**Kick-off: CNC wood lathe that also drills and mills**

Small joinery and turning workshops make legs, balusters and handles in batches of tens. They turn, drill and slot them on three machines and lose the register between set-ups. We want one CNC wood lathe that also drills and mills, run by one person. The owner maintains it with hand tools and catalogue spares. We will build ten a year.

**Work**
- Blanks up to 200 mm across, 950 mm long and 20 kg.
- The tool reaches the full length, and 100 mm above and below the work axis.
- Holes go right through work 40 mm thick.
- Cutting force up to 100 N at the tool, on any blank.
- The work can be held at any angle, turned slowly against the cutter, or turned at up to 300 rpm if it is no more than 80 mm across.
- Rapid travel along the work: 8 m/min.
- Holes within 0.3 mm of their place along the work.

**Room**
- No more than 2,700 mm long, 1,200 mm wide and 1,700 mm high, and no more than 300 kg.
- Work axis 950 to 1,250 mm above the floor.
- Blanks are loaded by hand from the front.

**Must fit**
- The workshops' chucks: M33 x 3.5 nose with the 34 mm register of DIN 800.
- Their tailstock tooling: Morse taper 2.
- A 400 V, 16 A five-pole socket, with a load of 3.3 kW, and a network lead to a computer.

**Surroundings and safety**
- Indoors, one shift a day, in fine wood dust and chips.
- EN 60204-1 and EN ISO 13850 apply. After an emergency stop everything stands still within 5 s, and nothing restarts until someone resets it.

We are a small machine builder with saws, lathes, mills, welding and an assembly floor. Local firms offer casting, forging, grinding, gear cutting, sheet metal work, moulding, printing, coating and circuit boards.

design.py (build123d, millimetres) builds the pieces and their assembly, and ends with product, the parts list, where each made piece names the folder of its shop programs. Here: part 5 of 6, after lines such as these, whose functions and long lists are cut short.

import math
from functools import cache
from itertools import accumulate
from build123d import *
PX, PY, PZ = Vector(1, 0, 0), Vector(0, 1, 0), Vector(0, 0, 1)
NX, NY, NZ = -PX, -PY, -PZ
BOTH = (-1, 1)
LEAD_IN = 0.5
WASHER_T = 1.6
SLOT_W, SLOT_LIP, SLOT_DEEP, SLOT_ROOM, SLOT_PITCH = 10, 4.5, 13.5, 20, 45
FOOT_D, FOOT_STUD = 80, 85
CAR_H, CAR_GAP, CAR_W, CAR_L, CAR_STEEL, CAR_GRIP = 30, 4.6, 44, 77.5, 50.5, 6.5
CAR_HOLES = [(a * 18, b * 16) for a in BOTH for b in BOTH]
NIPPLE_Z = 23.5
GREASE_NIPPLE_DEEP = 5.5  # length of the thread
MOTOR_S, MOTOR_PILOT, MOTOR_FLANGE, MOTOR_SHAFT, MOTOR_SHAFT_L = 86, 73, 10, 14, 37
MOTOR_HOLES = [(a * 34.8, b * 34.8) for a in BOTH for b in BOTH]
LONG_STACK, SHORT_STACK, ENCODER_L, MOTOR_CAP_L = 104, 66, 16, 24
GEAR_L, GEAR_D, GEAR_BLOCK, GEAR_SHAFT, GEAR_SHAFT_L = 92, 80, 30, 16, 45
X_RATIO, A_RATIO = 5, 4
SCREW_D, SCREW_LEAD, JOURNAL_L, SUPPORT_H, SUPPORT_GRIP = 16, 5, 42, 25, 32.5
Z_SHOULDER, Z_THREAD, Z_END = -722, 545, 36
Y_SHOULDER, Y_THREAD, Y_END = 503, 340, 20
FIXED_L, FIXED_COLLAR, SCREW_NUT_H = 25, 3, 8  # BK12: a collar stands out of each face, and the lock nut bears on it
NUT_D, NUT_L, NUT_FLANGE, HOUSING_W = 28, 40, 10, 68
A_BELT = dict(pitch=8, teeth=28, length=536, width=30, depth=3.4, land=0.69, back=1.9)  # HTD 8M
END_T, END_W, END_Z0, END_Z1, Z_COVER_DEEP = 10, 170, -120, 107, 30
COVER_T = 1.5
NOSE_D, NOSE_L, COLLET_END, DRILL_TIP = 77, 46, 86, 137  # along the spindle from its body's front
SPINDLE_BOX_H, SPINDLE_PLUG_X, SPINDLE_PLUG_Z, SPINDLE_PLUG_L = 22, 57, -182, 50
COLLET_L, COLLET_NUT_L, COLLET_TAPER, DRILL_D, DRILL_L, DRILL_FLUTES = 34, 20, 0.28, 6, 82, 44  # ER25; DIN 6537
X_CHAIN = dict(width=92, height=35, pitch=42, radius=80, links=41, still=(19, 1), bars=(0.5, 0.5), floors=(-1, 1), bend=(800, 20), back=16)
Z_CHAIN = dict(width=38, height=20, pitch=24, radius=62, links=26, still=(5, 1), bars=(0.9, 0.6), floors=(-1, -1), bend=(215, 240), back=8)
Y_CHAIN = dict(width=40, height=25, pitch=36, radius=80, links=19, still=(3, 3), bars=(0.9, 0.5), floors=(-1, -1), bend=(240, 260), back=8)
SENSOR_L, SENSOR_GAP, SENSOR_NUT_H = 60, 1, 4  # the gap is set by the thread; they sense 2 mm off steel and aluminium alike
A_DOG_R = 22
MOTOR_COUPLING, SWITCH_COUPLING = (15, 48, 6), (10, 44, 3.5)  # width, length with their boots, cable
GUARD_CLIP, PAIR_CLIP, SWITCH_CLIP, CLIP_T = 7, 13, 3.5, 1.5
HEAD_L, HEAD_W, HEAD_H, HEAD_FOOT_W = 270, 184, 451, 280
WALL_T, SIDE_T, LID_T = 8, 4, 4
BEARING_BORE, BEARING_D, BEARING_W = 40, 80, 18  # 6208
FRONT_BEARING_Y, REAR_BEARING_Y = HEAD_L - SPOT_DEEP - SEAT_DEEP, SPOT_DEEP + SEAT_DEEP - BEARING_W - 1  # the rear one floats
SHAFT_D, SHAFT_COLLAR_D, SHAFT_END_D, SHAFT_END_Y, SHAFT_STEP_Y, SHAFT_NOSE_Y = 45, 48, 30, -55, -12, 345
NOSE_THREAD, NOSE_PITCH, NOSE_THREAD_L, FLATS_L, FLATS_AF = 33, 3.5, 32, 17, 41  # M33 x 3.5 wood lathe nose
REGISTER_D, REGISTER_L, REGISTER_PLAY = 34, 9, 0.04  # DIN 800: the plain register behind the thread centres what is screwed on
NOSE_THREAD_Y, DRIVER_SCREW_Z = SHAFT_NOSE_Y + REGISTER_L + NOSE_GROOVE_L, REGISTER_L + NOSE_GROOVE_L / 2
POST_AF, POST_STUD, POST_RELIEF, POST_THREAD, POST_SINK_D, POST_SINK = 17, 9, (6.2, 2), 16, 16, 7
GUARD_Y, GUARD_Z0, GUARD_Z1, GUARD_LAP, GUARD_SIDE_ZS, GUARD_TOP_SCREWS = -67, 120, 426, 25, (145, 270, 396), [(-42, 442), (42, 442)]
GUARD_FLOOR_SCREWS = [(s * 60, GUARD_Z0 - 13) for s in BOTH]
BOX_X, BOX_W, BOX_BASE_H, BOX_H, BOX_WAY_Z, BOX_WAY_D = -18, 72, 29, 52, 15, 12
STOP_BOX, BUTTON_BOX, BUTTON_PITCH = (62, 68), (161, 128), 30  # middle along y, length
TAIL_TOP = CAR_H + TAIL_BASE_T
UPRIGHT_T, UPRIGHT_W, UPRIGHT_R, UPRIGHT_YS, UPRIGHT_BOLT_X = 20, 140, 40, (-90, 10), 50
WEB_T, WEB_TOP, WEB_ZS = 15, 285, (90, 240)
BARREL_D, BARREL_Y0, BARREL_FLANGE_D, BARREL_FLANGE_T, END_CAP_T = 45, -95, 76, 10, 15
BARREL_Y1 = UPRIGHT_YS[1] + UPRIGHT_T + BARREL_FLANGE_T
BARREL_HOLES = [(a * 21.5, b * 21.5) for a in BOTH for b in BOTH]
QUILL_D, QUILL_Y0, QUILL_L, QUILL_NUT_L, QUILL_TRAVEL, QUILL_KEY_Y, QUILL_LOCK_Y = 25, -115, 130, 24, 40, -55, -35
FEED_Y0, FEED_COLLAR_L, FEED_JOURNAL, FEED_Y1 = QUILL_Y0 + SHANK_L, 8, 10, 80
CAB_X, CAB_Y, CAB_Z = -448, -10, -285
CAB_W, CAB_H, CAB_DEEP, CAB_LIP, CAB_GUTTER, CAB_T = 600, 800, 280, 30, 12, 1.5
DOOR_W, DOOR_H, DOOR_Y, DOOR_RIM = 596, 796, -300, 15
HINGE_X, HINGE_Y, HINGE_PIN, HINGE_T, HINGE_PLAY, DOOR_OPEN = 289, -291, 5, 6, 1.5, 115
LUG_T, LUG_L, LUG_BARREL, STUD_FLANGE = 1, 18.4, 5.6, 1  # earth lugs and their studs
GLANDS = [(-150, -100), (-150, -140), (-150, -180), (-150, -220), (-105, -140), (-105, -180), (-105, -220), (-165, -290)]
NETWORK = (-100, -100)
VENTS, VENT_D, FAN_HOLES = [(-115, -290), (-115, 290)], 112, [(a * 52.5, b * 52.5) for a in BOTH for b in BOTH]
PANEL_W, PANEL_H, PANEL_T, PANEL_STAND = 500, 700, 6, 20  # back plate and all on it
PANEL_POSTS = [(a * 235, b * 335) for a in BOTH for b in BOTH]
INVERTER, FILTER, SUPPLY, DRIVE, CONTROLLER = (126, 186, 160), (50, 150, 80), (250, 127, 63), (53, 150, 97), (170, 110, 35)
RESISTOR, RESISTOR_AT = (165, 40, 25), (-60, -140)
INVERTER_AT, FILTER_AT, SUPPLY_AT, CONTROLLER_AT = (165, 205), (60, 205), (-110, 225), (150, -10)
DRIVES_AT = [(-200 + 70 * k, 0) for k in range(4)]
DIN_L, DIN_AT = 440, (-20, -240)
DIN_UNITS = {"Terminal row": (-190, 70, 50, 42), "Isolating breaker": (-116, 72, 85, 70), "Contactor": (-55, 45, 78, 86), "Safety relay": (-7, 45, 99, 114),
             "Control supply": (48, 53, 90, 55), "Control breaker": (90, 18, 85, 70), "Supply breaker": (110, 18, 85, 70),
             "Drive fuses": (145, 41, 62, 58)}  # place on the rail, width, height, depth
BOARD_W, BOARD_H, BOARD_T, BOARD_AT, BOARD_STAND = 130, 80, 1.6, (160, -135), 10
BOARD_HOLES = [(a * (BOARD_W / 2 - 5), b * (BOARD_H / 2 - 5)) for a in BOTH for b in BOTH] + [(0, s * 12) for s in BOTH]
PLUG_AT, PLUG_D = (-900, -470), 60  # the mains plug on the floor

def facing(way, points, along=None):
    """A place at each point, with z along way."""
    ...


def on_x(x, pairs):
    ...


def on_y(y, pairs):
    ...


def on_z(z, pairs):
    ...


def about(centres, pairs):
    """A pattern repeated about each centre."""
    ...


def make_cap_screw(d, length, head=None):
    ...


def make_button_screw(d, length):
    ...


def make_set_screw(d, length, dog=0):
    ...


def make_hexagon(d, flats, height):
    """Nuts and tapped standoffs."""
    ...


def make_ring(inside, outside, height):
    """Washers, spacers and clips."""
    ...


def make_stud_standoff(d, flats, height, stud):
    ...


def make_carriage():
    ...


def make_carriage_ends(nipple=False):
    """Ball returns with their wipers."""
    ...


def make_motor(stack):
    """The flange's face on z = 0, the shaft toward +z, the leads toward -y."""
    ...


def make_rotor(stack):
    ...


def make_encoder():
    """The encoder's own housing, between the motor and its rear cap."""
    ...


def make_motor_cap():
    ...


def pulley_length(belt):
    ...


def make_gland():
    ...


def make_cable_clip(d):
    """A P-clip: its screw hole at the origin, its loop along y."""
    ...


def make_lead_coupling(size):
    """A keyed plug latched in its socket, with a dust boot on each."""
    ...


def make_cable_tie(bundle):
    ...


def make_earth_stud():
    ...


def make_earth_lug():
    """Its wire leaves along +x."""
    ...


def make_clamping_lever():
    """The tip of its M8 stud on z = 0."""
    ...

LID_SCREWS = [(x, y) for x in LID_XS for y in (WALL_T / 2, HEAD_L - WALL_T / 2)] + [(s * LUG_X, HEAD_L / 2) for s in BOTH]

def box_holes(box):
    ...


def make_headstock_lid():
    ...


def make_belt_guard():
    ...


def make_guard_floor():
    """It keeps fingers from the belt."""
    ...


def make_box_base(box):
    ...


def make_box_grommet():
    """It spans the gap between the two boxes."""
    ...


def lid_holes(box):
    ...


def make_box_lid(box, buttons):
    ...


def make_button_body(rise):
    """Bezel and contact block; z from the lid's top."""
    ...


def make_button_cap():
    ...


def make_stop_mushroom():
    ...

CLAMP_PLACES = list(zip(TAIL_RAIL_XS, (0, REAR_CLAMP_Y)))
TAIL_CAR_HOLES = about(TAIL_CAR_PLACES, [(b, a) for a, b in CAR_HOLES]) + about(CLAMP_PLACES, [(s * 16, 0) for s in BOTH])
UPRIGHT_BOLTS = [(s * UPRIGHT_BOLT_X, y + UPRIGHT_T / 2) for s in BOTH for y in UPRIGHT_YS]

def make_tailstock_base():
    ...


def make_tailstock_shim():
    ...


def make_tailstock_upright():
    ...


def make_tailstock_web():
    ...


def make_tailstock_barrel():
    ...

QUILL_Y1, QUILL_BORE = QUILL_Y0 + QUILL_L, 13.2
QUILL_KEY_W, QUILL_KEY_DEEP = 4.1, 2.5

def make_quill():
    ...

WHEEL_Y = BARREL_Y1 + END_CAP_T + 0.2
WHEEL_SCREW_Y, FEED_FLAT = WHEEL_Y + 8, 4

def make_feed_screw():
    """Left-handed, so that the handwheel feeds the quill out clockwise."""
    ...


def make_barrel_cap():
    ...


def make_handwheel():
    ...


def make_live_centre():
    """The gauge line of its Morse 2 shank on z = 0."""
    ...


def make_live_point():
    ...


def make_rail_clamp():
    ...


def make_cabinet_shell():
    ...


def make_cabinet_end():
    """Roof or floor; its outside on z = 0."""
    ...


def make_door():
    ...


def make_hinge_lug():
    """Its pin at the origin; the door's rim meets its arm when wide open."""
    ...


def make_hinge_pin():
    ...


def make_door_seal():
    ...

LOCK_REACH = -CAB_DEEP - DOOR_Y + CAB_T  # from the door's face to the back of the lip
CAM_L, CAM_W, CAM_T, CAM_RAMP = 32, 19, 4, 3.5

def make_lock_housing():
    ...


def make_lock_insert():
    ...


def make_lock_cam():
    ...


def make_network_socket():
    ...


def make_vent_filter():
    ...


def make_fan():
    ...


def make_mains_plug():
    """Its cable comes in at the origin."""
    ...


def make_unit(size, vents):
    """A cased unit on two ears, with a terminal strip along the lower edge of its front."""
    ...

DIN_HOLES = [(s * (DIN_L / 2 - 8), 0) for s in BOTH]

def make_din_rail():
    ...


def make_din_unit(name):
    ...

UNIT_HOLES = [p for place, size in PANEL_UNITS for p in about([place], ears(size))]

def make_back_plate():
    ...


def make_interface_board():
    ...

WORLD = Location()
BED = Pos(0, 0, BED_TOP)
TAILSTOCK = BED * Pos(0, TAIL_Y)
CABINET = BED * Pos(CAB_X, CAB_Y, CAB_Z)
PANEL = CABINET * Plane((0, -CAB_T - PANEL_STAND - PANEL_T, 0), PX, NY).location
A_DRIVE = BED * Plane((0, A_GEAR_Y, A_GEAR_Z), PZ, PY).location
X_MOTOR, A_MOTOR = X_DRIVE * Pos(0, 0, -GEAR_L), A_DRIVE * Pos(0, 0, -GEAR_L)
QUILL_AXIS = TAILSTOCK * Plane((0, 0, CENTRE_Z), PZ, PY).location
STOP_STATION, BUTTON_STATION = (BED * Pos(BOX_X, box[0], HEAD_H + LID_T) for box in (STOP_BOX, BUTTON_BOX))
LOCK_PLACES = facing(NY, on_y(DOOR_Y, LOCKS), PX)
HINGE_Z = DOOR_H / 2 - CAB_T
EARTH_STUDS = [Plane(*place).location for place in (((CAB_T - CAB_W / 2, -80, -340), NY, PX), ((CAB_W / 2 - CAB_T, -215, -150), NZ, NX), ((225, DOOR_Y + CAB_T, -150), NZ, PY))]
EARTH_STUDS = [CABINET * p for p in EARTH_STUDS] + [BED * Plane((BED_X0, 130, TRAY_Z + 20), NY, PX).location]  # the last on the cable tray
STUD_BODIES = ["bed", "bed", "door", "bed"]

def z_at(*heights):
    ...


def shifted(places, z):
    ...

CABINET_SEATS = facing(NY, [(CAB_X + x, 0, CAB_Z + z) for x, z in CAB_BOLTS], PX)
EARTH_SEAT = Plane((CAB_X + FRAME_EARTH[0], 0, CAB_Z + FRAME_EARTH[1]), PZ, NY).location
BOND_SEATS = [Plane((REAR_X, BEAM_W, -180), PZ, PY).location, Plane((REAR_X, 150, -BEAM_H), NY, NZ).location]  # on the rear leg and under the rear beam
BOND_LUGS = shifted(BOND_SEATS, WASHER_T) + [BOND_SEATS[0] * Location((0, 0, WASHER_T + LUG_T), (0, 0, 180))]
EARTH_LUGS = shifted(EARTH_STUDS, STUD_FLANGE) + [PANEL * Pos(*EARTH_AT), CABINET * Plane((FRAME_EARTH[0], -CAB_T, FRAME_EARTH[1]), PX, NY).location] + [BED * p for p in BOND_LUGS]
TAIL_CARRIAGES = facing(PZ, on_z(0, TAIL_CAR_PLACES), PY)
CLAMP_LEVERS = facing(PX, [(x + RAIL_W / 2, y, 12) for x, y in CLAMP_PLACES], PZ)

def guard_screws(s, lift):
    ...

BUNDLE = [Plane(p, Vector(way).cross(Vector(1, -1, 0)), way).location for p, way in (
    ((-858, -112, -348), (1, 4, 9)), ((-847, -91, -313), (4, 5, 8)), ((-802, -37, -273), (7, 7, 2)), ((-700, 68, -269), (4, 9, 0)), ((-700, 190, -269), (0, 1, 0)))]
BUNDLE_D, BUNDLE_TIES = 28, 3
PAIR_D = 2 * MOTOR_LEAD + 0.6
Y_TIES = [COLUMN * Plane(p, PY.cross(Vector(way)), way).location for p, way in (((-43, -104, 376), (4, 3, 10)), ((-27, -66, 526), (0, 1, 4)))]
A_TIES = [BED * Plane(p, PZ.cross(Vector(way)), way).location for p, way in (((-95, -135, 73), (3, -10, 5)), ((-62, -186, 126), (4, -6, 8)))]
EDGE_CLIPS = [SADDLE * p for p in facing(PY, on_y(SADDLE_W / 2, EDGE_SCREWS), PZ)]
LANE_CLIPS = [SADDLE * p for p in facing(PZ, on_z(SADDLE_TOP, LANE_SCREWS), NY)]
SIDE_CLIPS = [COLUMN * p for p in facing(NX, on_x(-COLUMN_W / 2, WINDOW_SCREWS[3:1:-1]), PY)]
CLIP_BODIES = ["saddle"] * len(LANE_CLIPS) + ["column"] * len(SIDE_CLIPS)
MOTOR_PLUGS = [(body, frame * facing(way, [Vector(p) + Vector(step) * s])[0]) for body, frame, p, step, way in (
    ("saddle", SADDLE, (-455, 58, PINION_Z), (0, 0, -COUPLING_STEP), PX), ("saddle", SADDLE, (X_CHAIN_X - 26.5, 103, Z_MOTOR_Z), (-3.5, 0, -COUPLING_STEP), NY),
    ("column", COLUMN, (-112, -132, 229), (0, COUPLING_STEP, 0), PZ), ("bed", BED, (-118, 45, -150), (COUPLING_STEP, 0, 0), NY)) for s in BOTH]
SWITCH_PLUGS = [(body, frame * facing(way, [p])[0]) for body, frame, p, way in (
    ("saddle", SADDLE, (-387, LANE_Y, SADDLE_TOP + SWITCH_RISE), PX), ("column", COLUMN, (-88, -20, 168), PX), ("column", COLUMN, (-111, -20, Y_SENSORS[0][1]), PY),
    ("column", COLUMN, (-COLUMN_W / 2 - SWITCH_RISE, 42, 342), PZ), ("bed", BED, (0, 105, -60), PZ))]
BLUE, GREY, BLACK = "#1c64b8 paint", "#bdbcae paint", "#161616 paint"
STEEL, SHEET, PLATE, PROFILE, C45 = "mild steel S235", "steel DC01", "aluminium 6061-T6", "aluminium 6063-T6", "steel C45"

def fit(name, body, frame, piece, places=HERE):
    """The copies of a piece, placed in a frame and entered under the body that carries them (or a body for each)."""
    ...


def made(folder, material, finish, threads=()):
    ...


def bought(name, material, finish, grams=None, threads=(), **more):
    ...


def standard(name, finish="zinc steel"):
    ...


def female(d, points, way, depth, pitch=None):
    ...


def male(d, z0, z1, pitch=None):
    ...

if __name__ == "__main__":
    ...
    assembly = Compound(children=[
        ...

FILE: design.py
        *fit("A gearbox screw", "bed", A_DRIVE, make_cap_screw(6, 20), facing(NZ, on_z(-MOTOR_FLANGE, MOTOR_HOLES))),  # A gearbox screw
        *fit("A motor", "bed", A_MOTOR, make_motor(LONG_STACK)),  # A motor
        *fit("A motor rotor", "a rotor", A_MOTOR, make_rotor(LONG_STACK)),  # A motor rotor
        *fit("A encoder", "bed", A_MOTOR, make_encoder(), z_at(-LONG_STACK)),  # A encoder
        *fit("A motor cap", "bed", A_MOTOR, make_motor_cap(), z_at(-LONG_STACK - ENCODER_L)),  # A motor cap
        *fit("A motor screw", "bed", A_MOTOR, make_cap_screw(6, 20), facing(NZ, on_z(-MOTOR_FLANGE, MOTOR_HOLES))),  # A motor screw
        *fit("Belt guard", "bed", BED, make_belt_guard()),  # Belt guard
        *fit("Guard floor", "bed", BED, make_guard_floor()),  # Guard floor
        *fit("Cable clip", "bed", BED, make_cable_clip(GUARD_CLIP), guard_screws(-1, 0)),  # Cable clip
        *fit("Guard screw", "bed", BED, make_cap_screw(5, 12), guard_screws(-1, CLIP_T) + guard_screws(1, 0) + facing(NY, on_y(-COVER_T, GUARD_TOP_SCREWS + GUARD_FLOOR_SCREWS))),  # Guard screw
        *fit("Headstock lid", "bed", BED, make_headstock_lid(), z_at(HEAD_H)),  # Headstock lid
        *fit("Lid screw", "bed", BED, make_cap_screw(5, 12), facing(PZ, on_z(HEAD_H + LID_T, LID_SCREWS))),  # Lid screw
        *fit("Stop box base", "bed", STOP_STATION, make_box_base(STOP_BOX)),  # Stop box base
        *fit("Stop box lid", "bed", STOP_STATION, make_box_lid(STOP_BOX, [0])),  # Stop box lid

        *fit("Stop button body", "bed", STOP_STATION, make_button_body(0.6), z_at(BOX_H)),  # Stop button body
        *fit("Emergency stop mushroom", "bed", STOP_STATION, make_stop_mushroom(), z_at(BOX_H)),  # Emergency stop mushroom
        *fit("Button box base", "bed", BUTTON_STATION, make_box_base(BUTTON_BOX)),  # Button box base
        *fit("Button box lid", "bed", BUTTON_STATION, make_box_lid(BUTTON_BOX, [k * BUTTON_PITCH for k in (-1, 0, 1)])),  # Button box lid
        *fit("Button body", "bed", BUTTON_STATION, make_button_body(0), [Pos(0, k * BUTTON_PITCH, BOX_H) for k in (-1, 0, 1)]),  # Button body
        *fit("Start button", "bed", BUTTON_STATION, make_button_cap(), [Pos(0, -BUTTON_PITCH, BOX_H)]),  # Start button
        *fit("Halt button", "bed", BUTTON_STATION, make_button_cap(), z_at(BOX_H)),  # Halt button
        *fit("Pause button", "bed", BUTTON_STATION, make_button_cap(), [Pos(0, BUTTON_PITCH, BOX_H)]),  # Pause button
        *fit("Box grommet", "bed", STOP_STATION, make_box_grommet(), facing(PY, [(0, STOP_BOX[1] / 2 + 0.5, BOX_WAY_Z)])),  # Box grommet
        *fit("Box screw", "bed", BED, make_button_screw(4, 8), [Pos(x, y, HEAD_H + LID_T + 2.5) for box in (STOP_BOX, BUTTON_BOX) for x, y in about([(BOX_X, box[0])], box_holes(box))]),  # Box screw
        *fit("Box lid screw", "bed", BED, make_cap_screw(4, 30), [Pos(x, y, HEAD_H + LID_T + BOX_H - 4.5) for box in (STOP_BOX, BUTTON_BOX) for x, y in about([(BOX_X, box[0])], lid_holes(box))]),  # Box lid screw
        *fit("Box gland", "bed", STOP_STATION, make_gland(), facing(NX, [(1 - BOX_W / 2, 0, 15.5)], PY)),  # Box gland
        # Tailstock
        *fit("Tailstock carriage", "tailstock", TAILSTOCK, make_carriage(), TAIL_CARRIAGES),  # Tailstock carriage
        *fit("Tailstock carriage ends", "tailstock", TAILSTOCK, make_carriage_ends(), TAIL_CARRIAGES),  # Tailstock carriage ends
        *fit("Rail clamp", "tailstock", TAILSTOCK, make_rail_clamp(), facing(PZ, on_z(0, CLAMP_PLACES), PY)),  # Rail clamp
        *fit("Rail clamp lever", ["clamp lever", "rear clamp lever"], TAILSTOCK, make_clamping_lever(), CLAMP_LEVERS),  # Rail clamp lever
        *fit("Tailstock base", "tailstock", TAILSTOCK, make_tailstock_base()),  # Tailstock base
        *fit("Tailstock carriage screw", "tailstock", TAILSTOCK, make_cap_screw(5, 12), facing(PZ, on_z(CAR_H + CAR_GRIP, TAIL_CAR_HOLES))),  # Tailstock carriage screw
        *fit("Tailstock shim", "tailstock", TAILSTOCK, make_tailstock_shim(), [Pos(0, y, TAIL_TOP) for y in UPRIGHT_YS]),  # Tailstock shim
        *fit("Tailstock upright", "tailstock", TAILSTOCK, make_tailstock_upright(), [Pos(0, y, 0) for y in UPRIGHT_YS]),  # Tailstock upright
        *fit("Tailstock web", "tailstock", TAILSTOCK, make_tailstock_web()),  # Tailstock web
        *fit("Upright screw", "tailstock", TAILSTOCK, make_cap_screw(8, 30), facing(NZ, on_z(CAR_H, UPRIGHT_BOLTS))),  # Upright screw
        *fit("Web screw", "tailstock", TAILSTOCK, make_cap_screw(8, 35), facing(NY, [(0, UPRIGHT_YS[0], z) for z in WEB_ZS]) + facing(PY, [(0, UPRIGHT_YS[1] + UPRIGHT_T, z) for z in WEB_ZS])),  # Web screw
        *fit("Tailstock barrel", "tailstock", QUILL_AXIS, make_tailstock_barrel()),  # Tailstock barrel
        *fit("Quill", "quill", QUILL_AXIS, make_quill()),  # Quill
        *fit("Quill key screw", "tailstock", QUILL_AXIS, make_set_screw(6, 12, 3), facing(PX, [(QUILL_D / 2 - QUILL_KEY_DEEP + 12.2, 0, QUILL_KEY_Y)])),  # Quill key screw
        *fit("Quill lock lever", "quill lock", QUILL_AXIS, make_clamping_lever(), facing(PY, [(0, QUILL_D / 2 - 0.02, QUILL_LOCK_Y)], PX)),  # Quill lock lever
        *fit("Feed screw", "handwheel", QUILL_AXIS, make_feed_screw()),  # Feed screw
        *fit("Barrel cap", "tailstock", QUILL_AXIS, make_barrel_cap(), z_at(BARREL_Y1)),  # Barrel cap
        *fit("Barrel screw", "tailstock", QUILL_AXIS, make_cap_screw(6, 40), facing(PZ, on_z(BARREL_Y1 + END_CAP_T, BARREL_HOLES))),  # Barrel screw
        *fit("Handwheel", "handwheel", QUILL_AXIS, make_handwheel(), z_at(WHEEL_Y)),  # Handwheel
        *fit("Handwheel set screw", "handwheel", QUILL_AXIS, make_set_screw(5, 8), facing(PX, [(FEED_FLAT + 8, 0, WHEEL_SCREW_Y)])),  # Handwheel set screw
        *fit("Live centre", "quill", QUILL_AXIS, make_live_centre(), z_at(QUILL_Y0)),  # Live centre
        *fit("Live centre point", "live point", QUILL_AXIS, make_live_point(), z_at(QUILL_Y0)),  # Live centre point
        # Cabinet
        *fit("Cabinet shell", "bed", CABINET, make_cabinet_shell()),  # Cabinet shell
        *fit("Cabinet end", "bed", CABINET, make_cabinet_end(), [Pos(0, 0, CAB_H / 2), Location((0, 0, -CAB_H / 2), (0, 180, 0))]),  # Cabinet end
        *fit("Hinge lug", "bed", CABINET, make_hinge_lug(), [Pos(HINGE_X, HINGE_Y, z) for z in (HINGE_Z - HINGE_T, HINGE_PLAY - HINGE_Z)]),  # Hinge lug
        *fit("Cabinet spacer", "bed", BED, make_ring(8.4, 24, -CAB_Y), CABINET_SEATS + [EARTH_SEAT]),  # Cabinet spacer
        *fit("Cabinet washer", "bed", BED, make_ring(8.4, 24, 2), shifted(CABINET_SEATS, CAB_T - CAB_Y)),  # Cabinet washer
        *fit("Cabinet bolt", "bed", BED, make_cap_screw(8, 25), shifted(CABINET_SEATS, CAB_T - CAB_Y + 2)),  # Cabinet bolt
        *fit("Door", "door", CABINET, make_door()),  # Door
        *fit("Door seal", "door", CABINET, make_door_seal()),  # Door seal
        *fit("Hinge pin", "bed", CABINET, make_hinge_pin(), [Plane((HINGE_X, HINGE_Y, s * (DOOR_H / 2 + 0.3)), PX, PZ * s).location for s in (1, -1)]),  # Hinge pin
        *fit("Lock housing", "door", CABINET, make_lock_housing(), LOCK_PLACES),  # Lock housing
        *fit("Lock gasket", "door", CABINET, make_ring(22.2, 27, 1), LOCK_PLACES),  # Lock gasket
        *fit("Lock nut", "door", CABINET, make_hexagon(22, 27, 5), shifted(LOCK_PLACES, -CAB_T - 5)),  # Lock nut
        *fit("Lock insert", "lower lock", CABINET, make_lock_insert(), LOCK_PLACES[:1]),  # Lock insert
        *fit("Lock insert", "upper lock", CABINET, make_lock_insert(), LOCK_PLACES[1:]),  # Lock insert
        *fit("Lock cam", "lower lock", CABINET, make_lock_cam(), LOCK_PLACES[:1]),  # Lock cam
        *fit("Lock cam", "upper lock", CABINET, make_lock_cam(), LOCK_PLACES[1:]),  # Lock cam
        *fit("Cam screw", "lower lock", CABINET, make_button_screw(4, 8), [LOCK_PLACES[0] * Location((0, 0, -LOCK_REACH - CAM_T), (180, 0, 0))]),  # Cam screw
        *fit("Cam screw", "upper lock", CABINET, make_button_screw(4, 8), [LOCK_PLACES[1] * Location((0, 0, -LOCK_REACH - CAM_T), (180, 0, 0))]),  # Cam screw
        *fit("Motor lead gland", "bed", CABINET, make_gland(), facing(NX, on_x(-CAB_W / 2, GLANDS[:4]), PY)),  # Motor lead gland
        *fit("Switch lead gland", "bed", CABINET, make_gland(), facing(NX, on_x(-CAB_W / 2, GLANDS[4:5]), PY)),  # Switch lead gland
        *fit("Cabinet gland", "bed", CABINET, make_gland(), facing(NX, on_x(-CAB_W / 2, GLANDS[5:]), PY)),  # Cabinet gland
        *fit("Network socket", "bed", CABINET, make_network_socket(), facing(NX, on_x(-CAB_W / 2, [NETWORK]), PY)),  # Network socket
        *fit("Gland lock nut", "bed", CABINET, make_hexagon(20, 26, 5), facing(PX, on_x(CAB_T - CAB_W / 2, GLANDS + [NETWORK]), PY)),  # Gland lock nut
        *fit("Mains plug", "bed", WORLD, make_mains_plug(), facing(NY, [(*PLUG_AT, PLUG_D / 2)])),  # Mains plug
        *fit("Cable tie", "bed", BED, make_cable_tie(BUNDLE_D), BUNDLE[:BUNDLE_TIES]),  # Cable tie
        *fit("Vent filter", "bed", CABINET, make_vent_filter(), facing(PX, on_x(CAB_W / 2, VENTS), PY)),  # Vent filter
        *fit("Cabinet fan", "bed", CABINET, make_fan(), facing(NX, on_x(CAB_W / 2 - CAB_T, VENTS[:1]), PY)),  # Cabinet fan
        *fit("Fan screw", "bed", CABINET, make_cap_screw(4, 40), facing(PX, on_x(CAB_W / 2 + 9, about(VENTS[:1], FAN_HOLES)))),  # Fan screw
        *fit("Grille screw", "bed", CABINET, make_cap_screw(4, 16), facing(PX, on_x(CAB_W / 2 + 9, about(VENTS[1:], FAN_HOLES)))),  # Grille screw
        *fit("Vent nut", "bed", CABINET, make_hexagon(4, 7, 3.2), facing(NX, on_x(CAB_W / 2 - CAB_T - 25, about(VENTS[:1], FAN_HOLES)) + on_x(CAB_W / 2 - CAB_T, about(VENTS[1:], FAN_HOLES)))),  # Vent nut
        *fit("Back plate standoff", "bed", PANEL, make_hexagon(6, 10, PANEL_STAND), facing(PZ, on_z(-PANEL_T - PANEL_STAND, PANEL_POSTS))),  # Back plate standoff
        *fit("Standoff screw", "bed", CABINET, make_button_screw(6, 10), facing(PY, on_y(0, PANEL_POSTS))),  # Standoff screw
        *fit("Back plate", "bed", PANEL, make_back_plate()),  # Back plate
        *fit("Back plate screw", "bed", PANEL, make_button_screw(6, 16), facing(PZ, on_z(0, PANEL_POSTS))),  # Back plate screw
        *fit("Spindle inverter", "bed", PANEL, make_unit(INVERTER, 6), [Pos(*INVERTER_AT)]),  # Spindle inverter
        *fit("Mains filter", "bed", PANEL, make_unit(FILTER, 0), [Pos(*FILTER_AT)]),  # Mains filter
        *fit("Drive supply", "bed", PANEL, make_unit(SUPPLY, 8), [Pos(*SUPPLY_AT)]),  # Drive supply
        *fit("Stepper drive", "bed", PANEL, make_unit(DRIVE, 5), [Pos(*p) for p in DRIVES_AT]),  # Stepper drive
        *fit("Motion controller", "bed", PANEL, make_unit(CONTROLLER, 0), [Pos(*CONTROLLER_AT)]),  # Motion controller
        *fit("Brake resistor", "bed", PANEL, make_unit(RESISTOR, 3), [Pos(*RESISTOR_AT)]),  # Brake resistor
        *fit("Unit screw", "bed", PANEL, make_button_screw(4, 8), facing(PZ, on_z(2, UNIT_HOLES))),  # Unit screw
        *fit("DIN rail", "bed", PANEL, make_din_rail(), [Pos(*DIN_AT)]),  # DIN rail
        *fit("DIN rail screw", "bed", PANEL, make_button_screw(4, 6), facing(PZ, on_z(1, about([DIN_AT], DIN_HOLES)))),  # DIN rail screw
        *fit("Terminal row", "bed", PANEL, make_din_unit("Terminal row"), [Pos(DIN_UNITS["Terminal row"][0], DIN_AT[1])]),  # Terminal row
        *fit("Isolating breaker", "bed", PANEL, make_din_unit("Isolating breaker"), [Pos(DIN_UNITS["Isolating breaker"][0], DIN_AT[1])]),  # Isolating breaker
        *fit("Contactor", "bed", PANEL, make_din_unit("Contactor"), [Pos(DIN_UNITS["Contactor"][0], DIN_AT[1])]),  # Contactor
        *fit("Safety relay", "bed", PANEL, make_din_unit("Safety relay"), [Pos(DIN_UNITS["Safety relay"][0], DIN_AT[1])]),  # Safety relay
        *fit("Control supply", "bed", PANEL, make_din_unit("Control supply"), [Pos(DIN_UNITS["Control supply"][0], DIN_AT[1])]),  # Control supply
        *fit("Control breaker", "bed", PANEL, make_din_unit("Control breaker"), [Pos(DIN_UNITS["Control breaker"][0], DIN_AT[1])]),  # Control breaker
        *fit("Supply breaker", "bed", PANEL, make_din_unit("Supply breaker"), [Pos(DIN_UNITS["Supply breaker"][0], DIN_AT[1])]),  # Supply breaker
        *fit("Drive fuses", "bed", PANEL, make_din_unit("Drive fuses"), [Pos(DIN_UNITS["Drive fuses"][0], DIN_AT[1])]),  # Drive fuses
        *fit("Earth stud", STUD_BODIES, WORLD, make_earth_stud(), EARTH_STUDS),  # Earth stud
        *fit("Earth lug", STUD_BODIES + ["bed"] * 5, WORLD, make_earth_lug(), EARTH_LUGS),  # Earth lug
        *fit("Earth washer", STUD_BODIES, WORLD, make_ring(6.4, 12, 1.6), shifted(EARTH_LUGS[:4], LUG_T)),  # Earth washer
        *fit("Earth nut", STUD_BODIES, WORLD, make_hexagon(6, 10, 7), shifted(EARTH_LUGS[:4], LUG_T + WASHER_T)),  # Earth nut
        *fit("Earth screw", "bed", WORLD, make_cap_screw(6, 8), shifted(EARTH_LUGS[4:5], LUG_T)),  # Earth screw
        *fit("Frame earth bolt", "bed", WORLD, make_cap_screw(6, 25), shifted(EARTH_LUGS[5:6], LUG_T)),  # Frame earth bolt
        *fit("Bond washer", "bed", BED, make_ring(6.4, 18, WASHER_T), BOND_SEATS),  # Bond washer
        *fit("Bond screw", "bed", BED, make_cap_screw(6, 14), shifted(BOND_LUGS[1:], LUG_T)),  # Bond screw
        *fit("Board standoff", "bed", PANEL, make_stud_standoff(3, 5.5, BOARD_STAND, 5), facing(PZ, on_z(0, about([BOARD_AT], BOARD_HOLES)))),  # Board standoff
        *fit("Interface board", "bed", PANEL, make_interface_board(), [Pos(*BOARD_AT, BOARD_STAND)]),  # Interface board
        *fit("Board screw", "bed", PANEL, make_cap_screw(3, 6), facing(PZ, on_z(BOARD_STAND + BOARD_T, about([BOARD_AT], BOARD_HOLES)))),  # Board screw
        # Clips, ties and couplings of the leads
        *fit("Motor lead clip", "saddle", WORLD, make_cable_clip(PAIR_CLIP), EDGE_CLIPS),  # Motor lead clip
        *fit("Switch lead clip", CLIP_BODIES, WORLD, make_cable_clip(SWITCH_CLIP), LANE_CLIPS + SIDE_CLIPS),  # Switch lead clip
        *fit("Clip screw, thread lock", ["saddle"] * len(EDGE_CLIPS) + CLIP_BODIES, WORLD, make_button_screw(5, 10), shifted(EDGE_CLIPS + LANE_CLIPS + SIDE_CLIPS, CLIP_T)),  # Clip screw, thread lock
        *fit("Lead tie", ["column"] * len(Y_TIES) + ["bed"] * len(A_TIES), WORLD, make_cable_tie(PAIR_D), Y_TIES + A_TIES),  # Lead tie
        *fit("Motor lead coupling", [body for body, _ in MOTOR_PLUGS[::2]], WORLD, make_lead_coupling(MOTOR_COUPLING), [p for _, p in MOTOR_PLUGS[::2]]),  # Motor lead coupling
        *fit("Encoder lead coupling", [body for body, _ in MOTOR_PLUGS[1::2]], WORLD, make_lead_coupling(MOTOR_COUPLING), [p for _, p in MOTOR_PLUGS[1::2]]),  # Encoder lead coupling
        *fit("Switch lead coupling", [body for body, _ in SWITCH_PLUGS], WORLD, make_lead_coupling(SWITCH_COUPLING), [p for _, p in SWITCH_PLUGS]),  # Switch lead coupling
    ])

    SHORT_MOTOR = "closed-loop stepper motor NEMA 34, 86 x 106, keyed shaft 14, 4.5 N m, 6 A, with 1000-line encoder"
    LONG_MOTOR = "closed-loop stepper motor NEMA 34, 86 x 144, keyed shaft 14, 8.5 N m, 6 A, with 1000-line encoder"
    BRAKE_MOTOR = "closed-loop stepper motor NEMA 34, 86 x 194, keyed shaft 14, 8.5 N m, 6 A, with 1000-line encoder and spring-closed brake 4 N m, 24 V 12 W"
    X_GEARBOX, A_GEARBOX = (f"planetary gearbox NEMA 34, {ratio}:1, keyed shaft 16, 50 N m" for ratio in (X_RATIO, A_RATIO))
    Z_BALL_SCREW, Y_BALL_SCREW = (f"ball screw and nut 16 x 5, thread {thread} long, 13.5 kN" for thread in (Z_THREAD, Y_THREAD))
    FIXED_SUPPORT = "fixed bearing support BK12, paired 7001 angular-contact bearings"
    FLOATING_SUPPORT = "floating bearing support BF12, sealed ball bearing 6000-2RS"
    HEAD_BEARING = "sealed ball bearing 6208-2RS, 40 x 80 x 18"
    SPINDLE_MOTOR = "air-cooled spindle motor 2.2 kW, 380 V, 4.6 A, 18000 rpm, 1.2 N m, ER25"
    STOP_BUTTON = "station lid with emergency stop button, 40 mm head, 2 NC"
    BUTTONS = "station lid with three push buttons 22 mm, 24 V, the yellow one with two NO contacts"
    LOCK = "quarter-turn cabinet lock, double bit, M22"
    CARRIAGE = bought("carriage for profile rail 20, standard, 17.8 kN", "bearing steel", "blackened steel", 270, female(5, on_z(CAR_H, CAR_HOLES), PZ, 6.5))
    CARRIAGE_ENDS = bought(CARRIAGE["bought"], "acetal (POM)", "#14704a plastic", 30)
    SENSOR = bought("inductive proximity switch M8 x 60, 24 V PNP, 2 mm on all metals, pigtail", "brass", "nickel", 18, male(8, 1, SENSOR_L, 1))
    SENSOR_NUT = bought("hex lock nut M8x1, for proximity switches", "brass", "nickel", None, female(8, [(0, 0, SENSOR_NUT_H)], PZ, SENSOR_NUT_H, 1))
    SCREW_NUT = bought("self-locking bearing nut M12 x 1", "steel", "blackened steel", None, female(12, [(0, 0, SCREW_NUT_H)], PZ, SCREW_NUT_H, 1))
    SCREW_KEY = bought("parallel key DIN 6885 A 3 x 3 x 14", C45, "bright steel")
    CIRCLIP = bought("external circlip DIN 471 10", "spring steel", "blackened steel", flexible=True)
    LEVER = bought("adjustable clamping lever M8 x 32, lever 63 mm, zinc", "zinc", BLACK, 80, male(8, 0, 32))
    GLAND, MOTOR_GLAND, SWITCH_GLAND = (bought(f"cable gland M20 x 1.5, {takes}, nylon, IP68", "PA6", "light grey plastic", 13, male(20, 0, -9, 1.5))
                                        for takes in ("cable 7 to 13 mm", "insert for 2 cables of 6 mm", "insert for 5 cables of 3.5 mm"))
    LARGE_STOP = bought("polyurethane buffer 24 x 20 on a steel bush, bore 8.4", "TPU", "black plastic", 16)

    def chain_part(chain, what):
        return bought(f"cable chain {chain['width']} x {chain['height']}, pitch {chain['pitch']}, R{chain['radius']}: {what}", "PA6", "#26272b plastic")

    PIECES = {
        "Long beam": made("long_beam", PROFILE, "aluminium"),
        "End beam": made("end_beam", PROFILE, "aluminium"),
        "Front cross member": made("front_cross_member", PROFILE, "aluminium"),
        "Rear cross member": made("rear_cross_member", PROFILE, "aluminium"),
        "Leg": made("leg", PROFILE, "aluminium"),
        "Tie": made("tie", PROFILE, "aluminium"),
        "Near stretcher": made("near_stretcher", PROFILE, "aluminium"),
        "Far stretcher": made("far_stretcher", PROFILE, "aluminium"),
        "Middle post": made("middle_post", PROFILE, "aluminium"),
        "Levelling foot": bought("levelling foot M12 x 55, base 80, 500 kg", "steel", "black plastic", 160, male(12, 30, FOOT_STUD)),
        "Foot lock nut": standard("ISO4032 M12"),
        "Tie screw": bought("connecting screw M12 x 30 for slot 10 profiles, serrated head that bonds them, thread lock", "steel", "zinc steel", None, male(12, -SLOT_LIP - 0.5, -30)),
        "Beam screw": bought("connecting screw M8 x 25 for slot 10 profiles, serrated head that bonds them, thread lock", "steel", "zinc steel", None, male(8, -SLOT_LIP, -25)),
        "Corner bracket": bought("die-cast corner bracket 58 x 58 x 42, slot 10", "aluminium A380", BLACK),
        "Gusset bracket": bought("die-cast corner bracket 88 x 88 x 42, slot 10", "aluminium A380", "aluminium"),
        "Bracket screw": standard("ISO4762 M8x18"),
        "Slot nut M8": bought("T-slot nut for profile, slot 10, M8, steel", "mild steel", "zinc steel", 16, female(8, [(0, 0, 1.8)], PZ, 9.3)),
        "Slot nut M6": bought("T-slot nut for profile, slot 10, M6, steel", "mild steel", "zinc steel", 17, female(6, [(0, 0, 1.8)], PZ, 9.3)),
        "Earth slot nut": bought("earthing T-slot nut for profile, slot 10, M6, with points that pierce the anodising", "mild steel", "zinc steel", 17, female(6, [(0, 0, 1.8)], PZ, 9.3)),
        "Corner plate": made("corner_plate", STEEL, BLUE),
        "Corner screw": standard("ISO4762 M8x18"),
        "X nut bar": made("x_nut_bar", STEEL, "bright steel"),
        "Tail nut bar": made("tail_nut_bar", STEEL, "bright steel"),
        "X rail": bought("profile rail 20, 1400 long", "bearing steel", "ground steel", 3090),
        "Tailstock rail": bought("profile rail 20, 1520 long", "bearing steel", "ground steel", 3360),
        "Bed rail screw": standard("ISO4762 M5x20"),
        "Bed rail cap": bought("rail hole cap C5", "PP", "#35a882 plastic"),
        "Rack": bought("steel rack, module 1.5, 20 x 24 x 1200, hardened teeth", C45, "blackened steel"),
        "Rack screw": standard("ISO4762 M6x25"),
        "Cable tray": made("cable_tray", SHEET, BLUE),
        "Tray screw": standard("ISO4762 M8x14"),
        "Buffer bracket": made("buffer_bracket", STEEL, BLUE),
        "Buffer bracket screw": standard("ISO4762 M8x18"),
        "Buffer": bought("rubber buffer 25 x 60, M8 stud", "rubber", "black rubber", 45, male(8, 0, -14)),
        "Buffer nut": standard("ISO4032 M8"),
        "Switch dog": made("switch_dog", SHEET, "zinc steel"),
        "Dog screw": standard("ISO4762 M8x14"),
        "Tailstock stop": LARGE_STOP,
        "Tailstock stop screw": standard("ISO4762 M8x30"),
        "X carriage": CARRIAGE,
        "X carriage ends": CARRIAGE_ENDS,
        "Saddle": made("saddle", PLATE, BLUE),
        "X carriage screw": standard("ISO4762 M5x12"),
        "Gearbox hanger": made("gearbox_hanger", PLATE, BLUE),
        "Hanger screw": standard("ISO4762 M6x25"),
        "X gearbox": bought(X_GEARBOX, "aluminium", BLACK, 1500, female(6, on_z(-GEAR_L, MOTOR_HOLES), NZ, GEAR_BLOCK)),
        "X gearbox output": bought(X_GEARBOX, "steel", "ground steel", 600),
        "X gearbox input": bought(X_GEARBOX, "steel", "ground steel", 200),
        "X gearbox screw": standard("ISO4762 M6x20"),
        "Pinion": bought("spur gear, module 1.5, 24 teeth, bore 16 with keyway, hardened teeth", C45, "blackened steel", None, female(5, [(15, 0, 6)], PX, 4.7)),
        "Pinion set screw": standard("ISO4026 M5x5", "blackened steel"),
        "X motor": bought(SHORT_MOTOR, "laminated steel", BLACK, 1650),
        "X motor rotor": bought(SHORT_MOTOR, "steel", "ground steel", 650),
        "X encoder": bought(SHORT_MOTOR, "PA6", "#f2c718 plastic", 80),
        "X motor cap": bought(SHORT_MOTOR, "aluminium", BLACK, 120),
        "X motor screw": standard("ISO4762 M6x20"),
        "X home switch": SENSOR,
        "X switch nut": SENSOR_NUT,
        "X chain bracket": made("x_chain_bracket", STEEL, BLUE),
        "X bracket screw, thread lock": standard("ISO4762 M5x12"),
        "Chain shelf": made("chain_shelf", SHEET, BLUE),
        "Shelf screw, thread lock": standard("ISO4762 M5x12"),
        "Z rail": bought("profile rail 20, 590 long", "bearing steel", "ground steel", 1300),
        "Z rail screw": standard("ISO4762 M5x20"),
        "Z rail cap": bought("rail hole cap C5", "PP", "#35a882 plastic"),
        "Z rail pin": standard("ISO2338 5x12", "ground steel"),
        "Z switch dog screw": standard("ISO4762 M6x16"),
        "Z stop buffer": bought("buffer sleeve 10.4 x 18 x 12, nylon", "PA6", "black plastic"),
        "Z stop screw": standard("ISO4762 M10x30"),
        "Z ball screw": bought(Z_BALL_SCREW, "bearing steel", "bright steel", 850, male(SCREW_D, 0, Z_THREAD, SCREW_LEAD) + male(12, -JOURNAL_L, -28, 1)),
        "Z ball nut": bought(Z_BALL_SCREW, "bearing steel", "grey steel", 220, female(SCREW_D, [(0, 0, NUT_L)], PZ, NUT_L + NUT_FLANGE, SCREW_LEAD)),
        "Z nut housing": made("z_nut_housing", PLATE, "aluminium"),
        "Z nut screw": standard("ISO4762 M5x20"),
        "Z fixed support": bought(FIXED_SUPPORT, "steel", "blackened steel", 350),
        "Z fixed bearing races": bought(FIXED_SUPPORT, "bearing steel", "ground steel", 40),
        "Z screw lock nut": SCREW_NUT,
        "Z screw key": SCREW_KEY,
        "Z floating support": bought(FLOATING_SUPPORT, "steel", "blackened steel", 280),
        "Z floating bearing race": bought(FLOATING_SUPPORT, "bearing steel", "ground steel", 12),
        "Z circlip": CIRCLIP,
        "Z support screw": standard("ISO4762 M6x45"),
        "Saddle end plate": made("saddle_end_plate", PLATE, BLUE),
        "End plate screw": standard("ISO4762 M6x20"),
        "Z motor": bought(SHORT_MOTOR, "laminated steel", BLACK, 1650),
        "Z motor rotor": bought(SHORT_MOTOR, "steel", "ground steel", 650),
        "Z encoder": bought(SHORT_MOTOR, "PA6", "#f2c718 plastic", 80),
        "Z motor cap": bought(SHORT_MOTOR, "aluminium", BLACK, 120),
        "Z motor washer": standard("ISO7089 M6"),
        "Z motor bolt": standard("ISO4762 M6x30"),
        "Z motor nut": standard("ISO7040 M6"),
        "Z screw pulley": bought("timing pulley HTD 5M, 24 teeth, 15 mm belt, no flanges, bore 10, keyway", "aluminium 6061", "aluminium", None, female(5, [(15, 0, 4)], PX, 8.6)),
        "Z screw pulley set screw": standard("ISO4026 M5x5", "blackened steel"),
        "Z motor pulley": bought("timing pulley HTD 5M, 24 teeth, 15 mm belt, bore 14, keyway", "aluminium 6061", "aluminium", None, female(5, [(15, 0, 4)], PX, 5.7)),
        "Z motor pulley set screw": standard("ISO4026 M5x5", "blackened steel"),
        "Z belt": bought("timing belt HTD 5M, 15 wide, endless, 375 long", "rubber", "black rubber", 20, flexible=True),
        "Z cover standoff": bought("hexagon standoff M5 x 30, male and female", "steel", "zinc steel", None, male(5, 0, -8) + female(5, [(0, 0, Z_COVER_DEEP)], PZ, 12)),
        "Z belt cover": made("z_belt_cover", SHEET, BLUE),
        "Z cover screw": standard("ISO4762 M5x12"),
        "Z carriage": CARRIAGE,
        "Z carriage ends": CARRIAGE_ENDS,
        "Riser": made("riser", PLATE, BLUE),
        "Z carriage screw": standard("ISO4762 M5x12"),
        "Riser dowel": standard("ISO2338 5x20", "ground steel"),
        "Column base": made("column_base", PLATE, BLUE),
        "Column base screw": standard("ISO4762 M6x20"),
        "Column side": made("column_side", PLATE, BLUE),
        "Column face": made("column_face", PLATE, BLUE),
        "Face dowel": standard("ISO2338 5x20", "ground steel"),
        "Column foot screw": standard("ISO4762 M5x20"),
        "Column face screw": standard("ISO4762 M5x16"),
        "Column cap": made("column_cap", PLATE, BLUE),
        "Column cap washer": standard("ISO7089 M6"),
        "Column cap screw": standard("ISO4762 M6x25"),
        "Column cover": made("column_cover", SHEET, BLUE),
        "Column cover screw": standard("ISO7380 M4x8"),
        "Window cover": made("window_cover", SHEET, BLUE),
        "Window screw": standard("ISO7380 M5x10"),
        "Chain arm": made("chain_arm", STEEL, BLUE),
        "Chain arm screw, thread lock": standard("ISO7380 M5x10"),
        "Z home switch": SENSOR,
        "Y home switch": SENSOR,
        "Column switch nut": SENSOR_NUT,
        "Y rail": bought("profile rail 20, 450 long", "bearing steel", "ground steel", 995),
        "Y rail screw": standard("ISO4762 M5x20"),
        "Y rail cap": bought("rail hole cap C5", "PP", "#35a882 plastic"),
        "Y rail pin": standard("ISO2338 5x12", "ground steel"),
        "Y stop buffer": LARGE_STOP,
        "Y stop screw": standard("ISO4762 M8x30"),
        "Y ball screw": bought(Y_BALL_SCREW, "bearing steel", "bright steel", 550, male(SCREW_D, 0, Y_THREAD, SCREW_LEAD) + male(12, -JOURNAL_L, -28, 1)),
        "Y ball nut": bought(Y_BALL_SCREW, "bearing steel", "grey steel", 220, female(SCREW_D, [(0, 0, NUT_L)], PZ, NUT_L + NUT_FLANGE, SCREW_LEAD)),
        "Y nut housing": made("y_nut_housing", PLATE, "aluminium"),
        "Y nut screw": standard("ISO4762 M5x20"),
        "Y fixed support": bought(FIXED_SUPPORT, "steel", "blackened steel", 350),
        "Y fixed bearing races": bought(FIXED_SUPPORT, "bearing steel", "ground steel", 40),
        "Y screw lock nut": SCREW_NUT,
        "Y screw key": SCREW_KEY,
        "Y floating support": bought(FLOATING_SUPPORT, "steel", "blackened steel", 280),
        "Y floating bearing race": bought(FLOATING_SUPPORT, "bearing steel", "ground steel", 12),
        "Y circlip": CIRCLIP,
        "Y support screw": standard("ISO4762 M6x45"),
        "Coupling screw hub": bought("jaw coupling hub 40, bore 10 with keyway", "aluminium 6061", "aluminium", None, female(5, [(20, 0, 8)], PX, 13.6)),
        "Coupling spider": bought("jaw coupling spider 40, 98 Shore A", "TPU", "#c8281e plastic"),
        "Coupling motor hub": bought("jaw coupling hub 40, bore 14 with keyway", "aluminium 6061", "aluminium", None, female(5, [(20, 0, 8)], PX, 10.7)),
        "Screw hub set screw": standard("ISO4026 M5x5", "blackened steel"),
        "Motor hub set screw": standard("ISO4026 M5x5", "blackened steel"),
        "Y motor": bought(BRAKE_MOTOR, "laminated steel", BLACK, 2650),
        "Y motor rotor": bought(BRAKE_MOTOR, "steel", "ground steel", 1050),
        "Y brake": bought(BRAKE_MOTOR, "steel", BLACK, 1000),
        "Y encoder": bought(BRAKE_MOTOR, "PA6", "#f2c718 plastic", 80),
        "Y motor cap": bought(BRAKE_MOTOR, "aluminium", BLACK, 120),
        "Y motor bolt": standard("ISO4762 M6x35"),
        "Y motor washer": standard("ISO7089 M6"),
        "Y motor nut": standard("ISO7040 M6"),
        "Y carriage": CARRIAGE,
        "Y carriage ends": {**CARRIAGE_ENDS, "threads": female(6, [(CAR_L / 2, 0, NIPPLE_Z)], PX, 7)},
        "Grease nipple": bought("grease nipple M6, DIN 71412 A, straight", "steel", "zinc steel", 3.1, male(6, -GREASE_NIPPLE_DEEP, 0)),
        "Slide": made("slide", PLATE, BLUE),
        "Y carriage screw": standard("ISO4762 M5x12"),
        "Y housing screw": standard("ISO4762 M6x16"),
        "Spindle spacer": made("spindle_spacer", PLATE, BLUE),
        "Y chain plate": made("y_chain_plate", STEEL, BLUE),
        "Y chain plate screw, thread lock": standard("ISO4762 M5x12"),
        "Spindle motor": bought(SPINDLE_MOTOR, "aluminium", "aluminium", 4200, [{**male(17, 0, 0, 1)[0], "from": [SPINDLE_PLUG_X, 0, SPINDLE_PLUG_Z + 2], "to": [SPINDLE_PLUG_X, 0, SPINDLE_PLUG_Z - 8]}]),
        "Spindle nose": bought(SPINDLE_MOTOR, "steel", "bright steel", 900),
        "Spindle fan cover": bought(SPINDLE_MOTOR, "aluminium", "#55585c paint", 150),
        "Spindle shaft": bought(SPINDLE_MOTOR, "steel", "ground steel", 1500, male(32, 62, 76, 1.5)),
        "Spindle plug": bought("keyed power plug M17, 3 poles and earth, shielded, 630 V 20 A", "zinc", "nickel", 50, female(17, [(0, 0, 0)], NZ, 8, 1)),
        "Spindle washer": standard("ISO7089 M6"),
        "Spindle bolt": standard("ISO4762 M6x30"),
        "Collet": bought("spring collet ER25, 6 mm", "spring steel", "ground steel"),
        "Collet nut": bought("collet nut ER25, M32 x 1.5", "steel", "blackened steel", None, female(32, [(0, 0, COLLET_END - COLLET_NUT_L)], NZ, 12, 1.5)),
        "Twist drill": bought("twist drill DIN 6537, 6 x 82", "tool steel", "blackened steel"),
        "X chain fixed end": chain_part(X_CHAIN, "fixed end bracket with its links"),
        "X chain link": chain_part(X_CHAIN, "link"),
        "X chain moving end": chain_part(X_CHAIN, "moving end bracket"),
        "Z chain fixed end": chain_part(Z_CHAIN, "fixed end bracket with its links"),
        "Z chain link": chain_part(Z_CHAIN, "link"),
        "Z chain moving end": chain_part(Z_CHAIN, "moving end bracket"),
        "Y chain fixed end": chain_part(Y_CHAIN, "fixed end bracket with its links"),
        "Y chain link": chain_part(Y_CHAIN, "link"),
        "Y chain moving end": chain_part(Y_CHAIN, "moving end bracket"),
        "Chain end bolt": standard("ISO7380 M4x12"),
        "Chain end nut": standard("ISO10511 M4"),
        "Headstock foot": made("headstock_foot", STEEL, BLUE),
        "Drive wall": made("drive_wall", STEEL, BLUE),
        "Nose wall": made("nose_wall", STEEL, BLUE),
        "Headstock side": made("headstock_side", STEEL, BLUE),
        "Lid lug": made("lid_lug", STEEL, BLUE),
        "Foot washer": bought("large washer ISO 7093 M8", "steel", "zinc steel"),
        "Foot bolt": standard("ISO4762 M8x25"),
        "Bearing housing": made("bearing_housing", STEEL, "bright steel"),
        "Rear housing screw": standard("ISO7380 M6x16"),  # low heads: the A belt runs past two of them
        "Bearing outer ring": bought(HEAD_BEARING, "bearing steel", "ground steel", 200),
        "Bearing inner ring": bought(HEAD_BEARING, "bearing steel", "ground steel", 170),

        "Headstock shaft": made("headstock_shaft", C45, "bright steel", male(NOSE_THREAD, NOSE_THREAD_Y, SHAFT_NOSE_Y + NOSE_THREAD_L, NOSE_PITCH) + male(BEARING_BORE, SHAFT_STEP_Y, REAR_BEARING_Y, 1.5)),
        "Bearing sleeve": made("bearing_sleeve", STEEL, "bright steel"),
        "Shaft lock nut": bought("self-locking bearing nut KM8, M40 x 1.5", "steel", "blackened steel", None, female(BEARING_BORE, [(0, 0, 9)], PZ, 9, 1.5)),
        "Nose cover": made("nose_cover", PLATE, BLUE),
        "Lip seal": bought("rotary shaft seal 45 x 62 x 8, type A, nbr", "rubber NBR", "black rubber"),
        "Nose cover screw": standard("ISO4762 M6x20"),
        "Drive centre": made("drive_centre", C45, "grey steel", female(NOSE_THREAD, [(0, 0, REGISTER_L + LEAD_IN)], NZ, NOSE_THREAD_L - REGISTER_L, NOSE_PITCH)),
        "Drive centre set screw": standard("ISO4026 M5x8", "blackened steel"),
        "Centre point": bought("hardened centre point 6 x 20 with collar, for drive centres", "tool steel", "ground steel"),
        "Shaft key": bought("parallel key DIN 6885 A 8 x 7 x 32", C45, "bright steel"),
        "Shaft pulley": bought("timing pulley HTD 8M, 28 teeth, 30 mm belt, no flanges, bore 30, keyway", "aluminium 6061", "aluminium", None, female(5, [(25, 0, 4)], PX, 6.4)),
        "Shaft pulley set screw": standard("ISO4026 M5x5", "blackened steel"),
        "Gearbox pulley": bought("timing pulley HTD 8M, 28 teeth, 30 mm belt, bore 16, keyway", "aluminium 6061", "aluminium", None, female(5, [(25, 0, 4)], PX, 14.7) + female(4, [(A_DOG_R, 0, pulley_length(A_BELT))], PZ, 12)),
        "Gearbox pulley set screw": standard("ISO4026 M5x5", "blackened steel"),
        "A switch dog screw": standard("ISO4762 M4x8"),
        "A belt": bought("timing belt HTD 8M, 30 wide, endless, 536 long", "rubber", "black rubber", 90, flexible=True),
        "A home switch": SENSOR,
        "A switch nut": SENSOR_NUT,
        "Gearbox plate": made("gearbox_plate", PLATE, "aluminium"),
        "Gearbox post": made("gearbox_post", STEEL, "bright steel", male(8, -POST_STUD, -POST_RELIEF[1])),
        "Post washer": bought("small washer ISO 7092 M8", "steel", "zinc steel"),
        "Post screw": bought("low-head cap screw DIN 7984 M8x20", "steel", "zinc steel", None, male(8, 0, -20)),
        "A gearbox": bought(A_GEARBOX, "aluminium", BLACK, 1500, female(6, on_z(-GEAR_L, MOTOR_HOLES), NZ, GEAR_BLOCK)),
        "A gearbox output": bought(A_GEARBOX, "steel", "ground steel", 600),
        "A gearbox input": bought(A_GEARBOX, "steel", "ground steel", 200),
        "A gearbox screw": standard("ISO4762 M6x20"),
        "A motor": bought(LONG_MOTOR, "laminated steel", BLACK, 2650),
        "A motor rotor": bought(LONG_MOTOR, "steel", "ground steel", 1050),
        "A encoder": bought(LONG_MOTOR, "PA6", "#f2c718 plastic", 80),
        "A motor cap": bought(LONG_MOTOR, "aluminium", BLACK, 120),
        "A motor screw": standard("ISO4762 M6x20"),
        "Belt guard": made("belt_guard", SHEET, BLUE),
        "Guard floor": made("guard_floor", SHEET, BLUE),
        "Cable clip": bought("P-clip for 7 mm cable, M5", "steel", "zinc steel"),
        "Guard screw": standard("ISO4762 M5x12"),
        "Headstock lid": made("headstock_lid", STEEL, BLUE),
        "Lid screw": standard("ISO4762 M5x12"),
        "Stop box base": bought("control station base 68 x 72, one place", "ABS", "black plastic", None, female(4, on_z(BOX_BASE_H, lid_holes(STOP_BOX)), PZ, 14) + female(20, [(1 - BOX_W / 2, 0, 15.5)], NX, 2.5, 1.5)),
        "Stop box lid": bought(STOP_BUTTON, "ABS", "#f2a81c plastic"),
        "Stop button body": bought(STOP_BUTTON, "PA6", "black plastic"),
        "Emergency stop mushroom": bought(STOP_BUTTON, "ABS", "#d2303a plastic"),
        "Button box base": bought("control station base 128 x 72, three places", "ABS", "black plastic", None, female(4, on_z(BOX_BASE_H, lid_holes(BUTTON_BOX)), PZ, 14)),
        "Button box lid": bought(BUTTONS, "ABS", "#dcdcd6 plastic"),
        "Button body": bought(BUTTONS, "PA6", "black plastic"),
        "Start button": bought(BUTTONS, "ABS", "#2c7a50 plastic"),
        "Halt button": bought(BUTTONS, "ABS", "#c8343a plastic"),
        "Pause button": bought(BUTTONS, "ABS", "#f5b81e plastic"),
        "Box grommet": bought("rubber coupling sleeve for control stations, hole 12, cable 7", "rubber EPDM", "black rubber"),
        "Box screw": standard("ISO7380 M4x8"),
        "Box lid screw": standard("ISO4762 M4x30"),
        "Box gland": GLAND,
        "Tailstock carriage": CARRIAGE,
        "Tailstock carriage ends": CARRIAGE_ENDS,
        "Rail clamp": bought("manual clamping element for profile rail 20, 1200 N", "steel", "zinc steel", None, female(5, [(0, s * 16, CAR_H) for s in BOTH], PZ, 6.5) + female(8, [(0, -30, 12)], NY, 19.9)),
        "Rail clamp lever": LEVER,
        "Tailstock base": made("tailstock_base", PLATE, BLUE),
        "Tailstock carriage screw": standard("ISO4762 M5x12"),
        "Tailstock shim": made("tailstock_shim", SHEET, "bright steel"),
        "Tailstock upright": made("tailstock_upright", PLATE, BLUE),
        "Tailstock web": made("tailstock_web", PLATE, BLUE),
        "Upright screw": standard("ISO4762 M8x30"),
        "Web screw": standard("ISO4762 M8x35"),
        "Tailstock barrel": made("tailstock_barrel", C45, "bright steel"),
        "Quill": made("quill", C45, "bright steel", female(12, [(0, 0, QUILL_Y1)], PZ, QUILL_NUT_L)),
        "Quill key screw": bought("set screw with dog point ISO 4028 M6x12, thread lock", "steel", "blackened steel", None, male(6, 0, -9)),
        "Quill lock lever": LEVER,
        "Feed screw": made("feed_screw", C45, "bright steel", male(12, FEED_Y0, QUILL_Y1 + 8)),
        "Barrel cap": made("barrel_cap", "brass C360", "brass"),
        "Barrel screw": standard("ISO4762 M6x40"),
        "Handwheel": bought("disc handwheel 100 with handle, bore 10", "aluminium", BLACK, None, female(5, [(13, 0, WHEEL_SCREW_Y - WHEEL_Y)], PX, 8)),
        "Handwheel set screw": standard("ISO4026 M5x8", "blackened steel"),
        "Live centre": bought("live centre, Morse taper 2", "steel", "blackened steel"),
        "Live centre point": bought("live centre, Morse taper 2", "bearing steel", "ground steel"),
        "Cabinet shell": made("cabinet_shell", SHEET, GREY),
        "Cabinet end": made("cabinet_end", SHEET, GREY),
        "Hinge lug": made("hinge_lug", STEEL, GREY),
        "Cabinet spacer": bought("spacer sleeve 8.4 x 24 x 10", "aluminium", "aluminium"),
        "Cabinet washer": bought("large washer ISO 7093 M8", "steel", "zinc steel"),
        "Cabinet bolt": standard("ISO4762 M8x25"),
        "Door": made("door", SHEET, GREY),
        "Door seal": bought("foam door seal 14 x 9, self-adhesive", "foam", "black rubber"),
        "Hinge pin": bought("grooved pin with round head ISO 8746 5 x 12", "steel", "zinc steel"),
        "Lock housing": bought(LOCK, "zinc", "chrome", None, male(22, 0, -18, 1.5)),
        "Lock gasket": bought("flat seal 22 x 27 x 1, EPDM", "rubber EPDM", "black rubber"),
        "Lock nut": bought("hex lock nut M22x1.5", "steel", "zinc steel", None, female(22, [(0, 0, 5)], PZ, 5, 1.5)),
        "Lock insert": bought(LOCK, "zinc", "chrome", None, female(4, [(0, 0, 0.2 - LOCK_REACH - CAM_T)], NZ, 10)),
        "Lock cam": bought("cam 32 for cabinet locks, square 7", "steel", "zinc steel"),
        "Cam screw": standard("ISO7380 M4x8"),
        "Motor lead gland": MOTOR_GLAND,
        "Switch lead gland": SWITCH_GLAND,
        "Cabinet gland": GLAND,
        "Network socket": bought("RJ45 panel coupler M20 with its patch plug", "PA6", "#1c9a96 plastic", None, male(20, 0, -20, 1.5)),
        "Gland lock nut": bought("hex lock nut M20x1.5, nylon", "PA6", "light grey plastic", None, female(20, [(0, 0, 5)], PZ, 5, 1.5)),
        "Mains plug": bought("mains plug CEE 400 V 16 A, five-pole", "PA6", "#c8281e plastic", 150),
        "Cable tie": bought("cable tie 4.8 x 200, nylon, 220 N", "PA6", "black plastic", flexible=True),
        "Vent filter": bought("filter grille 126 x 126 for 120 fans", "ABS", "light grey plastic"),
        "Cabinet fan": bought("fan 120 x 25, 24 V 4 W", "PBT-GF30", "black plastic", 130),
        "Fan screw": standard("ISO4762 M4x40"),
        "Grille screw": standard("ISO4762 M4x16"),
        "Vent nut": standard("ISO4032 M4"),
        "Back plate standoff": bought("hexagon standoff M6 x 20, tapped through", "steel", "zinc steel", None, female(6, [(0, 0, PANEL_STAND)], PZ, PANEL_STAND)),
        "Standoff screw": standard("ISO7380 M6x10"),
        "Back plate": made("back_plate", PLATE, "aluminium"),
        "Back plate screw": standard("ISO7380 M6x16"),
        "Spindle inverter": bought("frequency inverter 400 V 2.2 kW with brake chopper, quick-stop and fault inputs and safe torque off", "ABS V0", "#3a3d42 plastic", 1700),
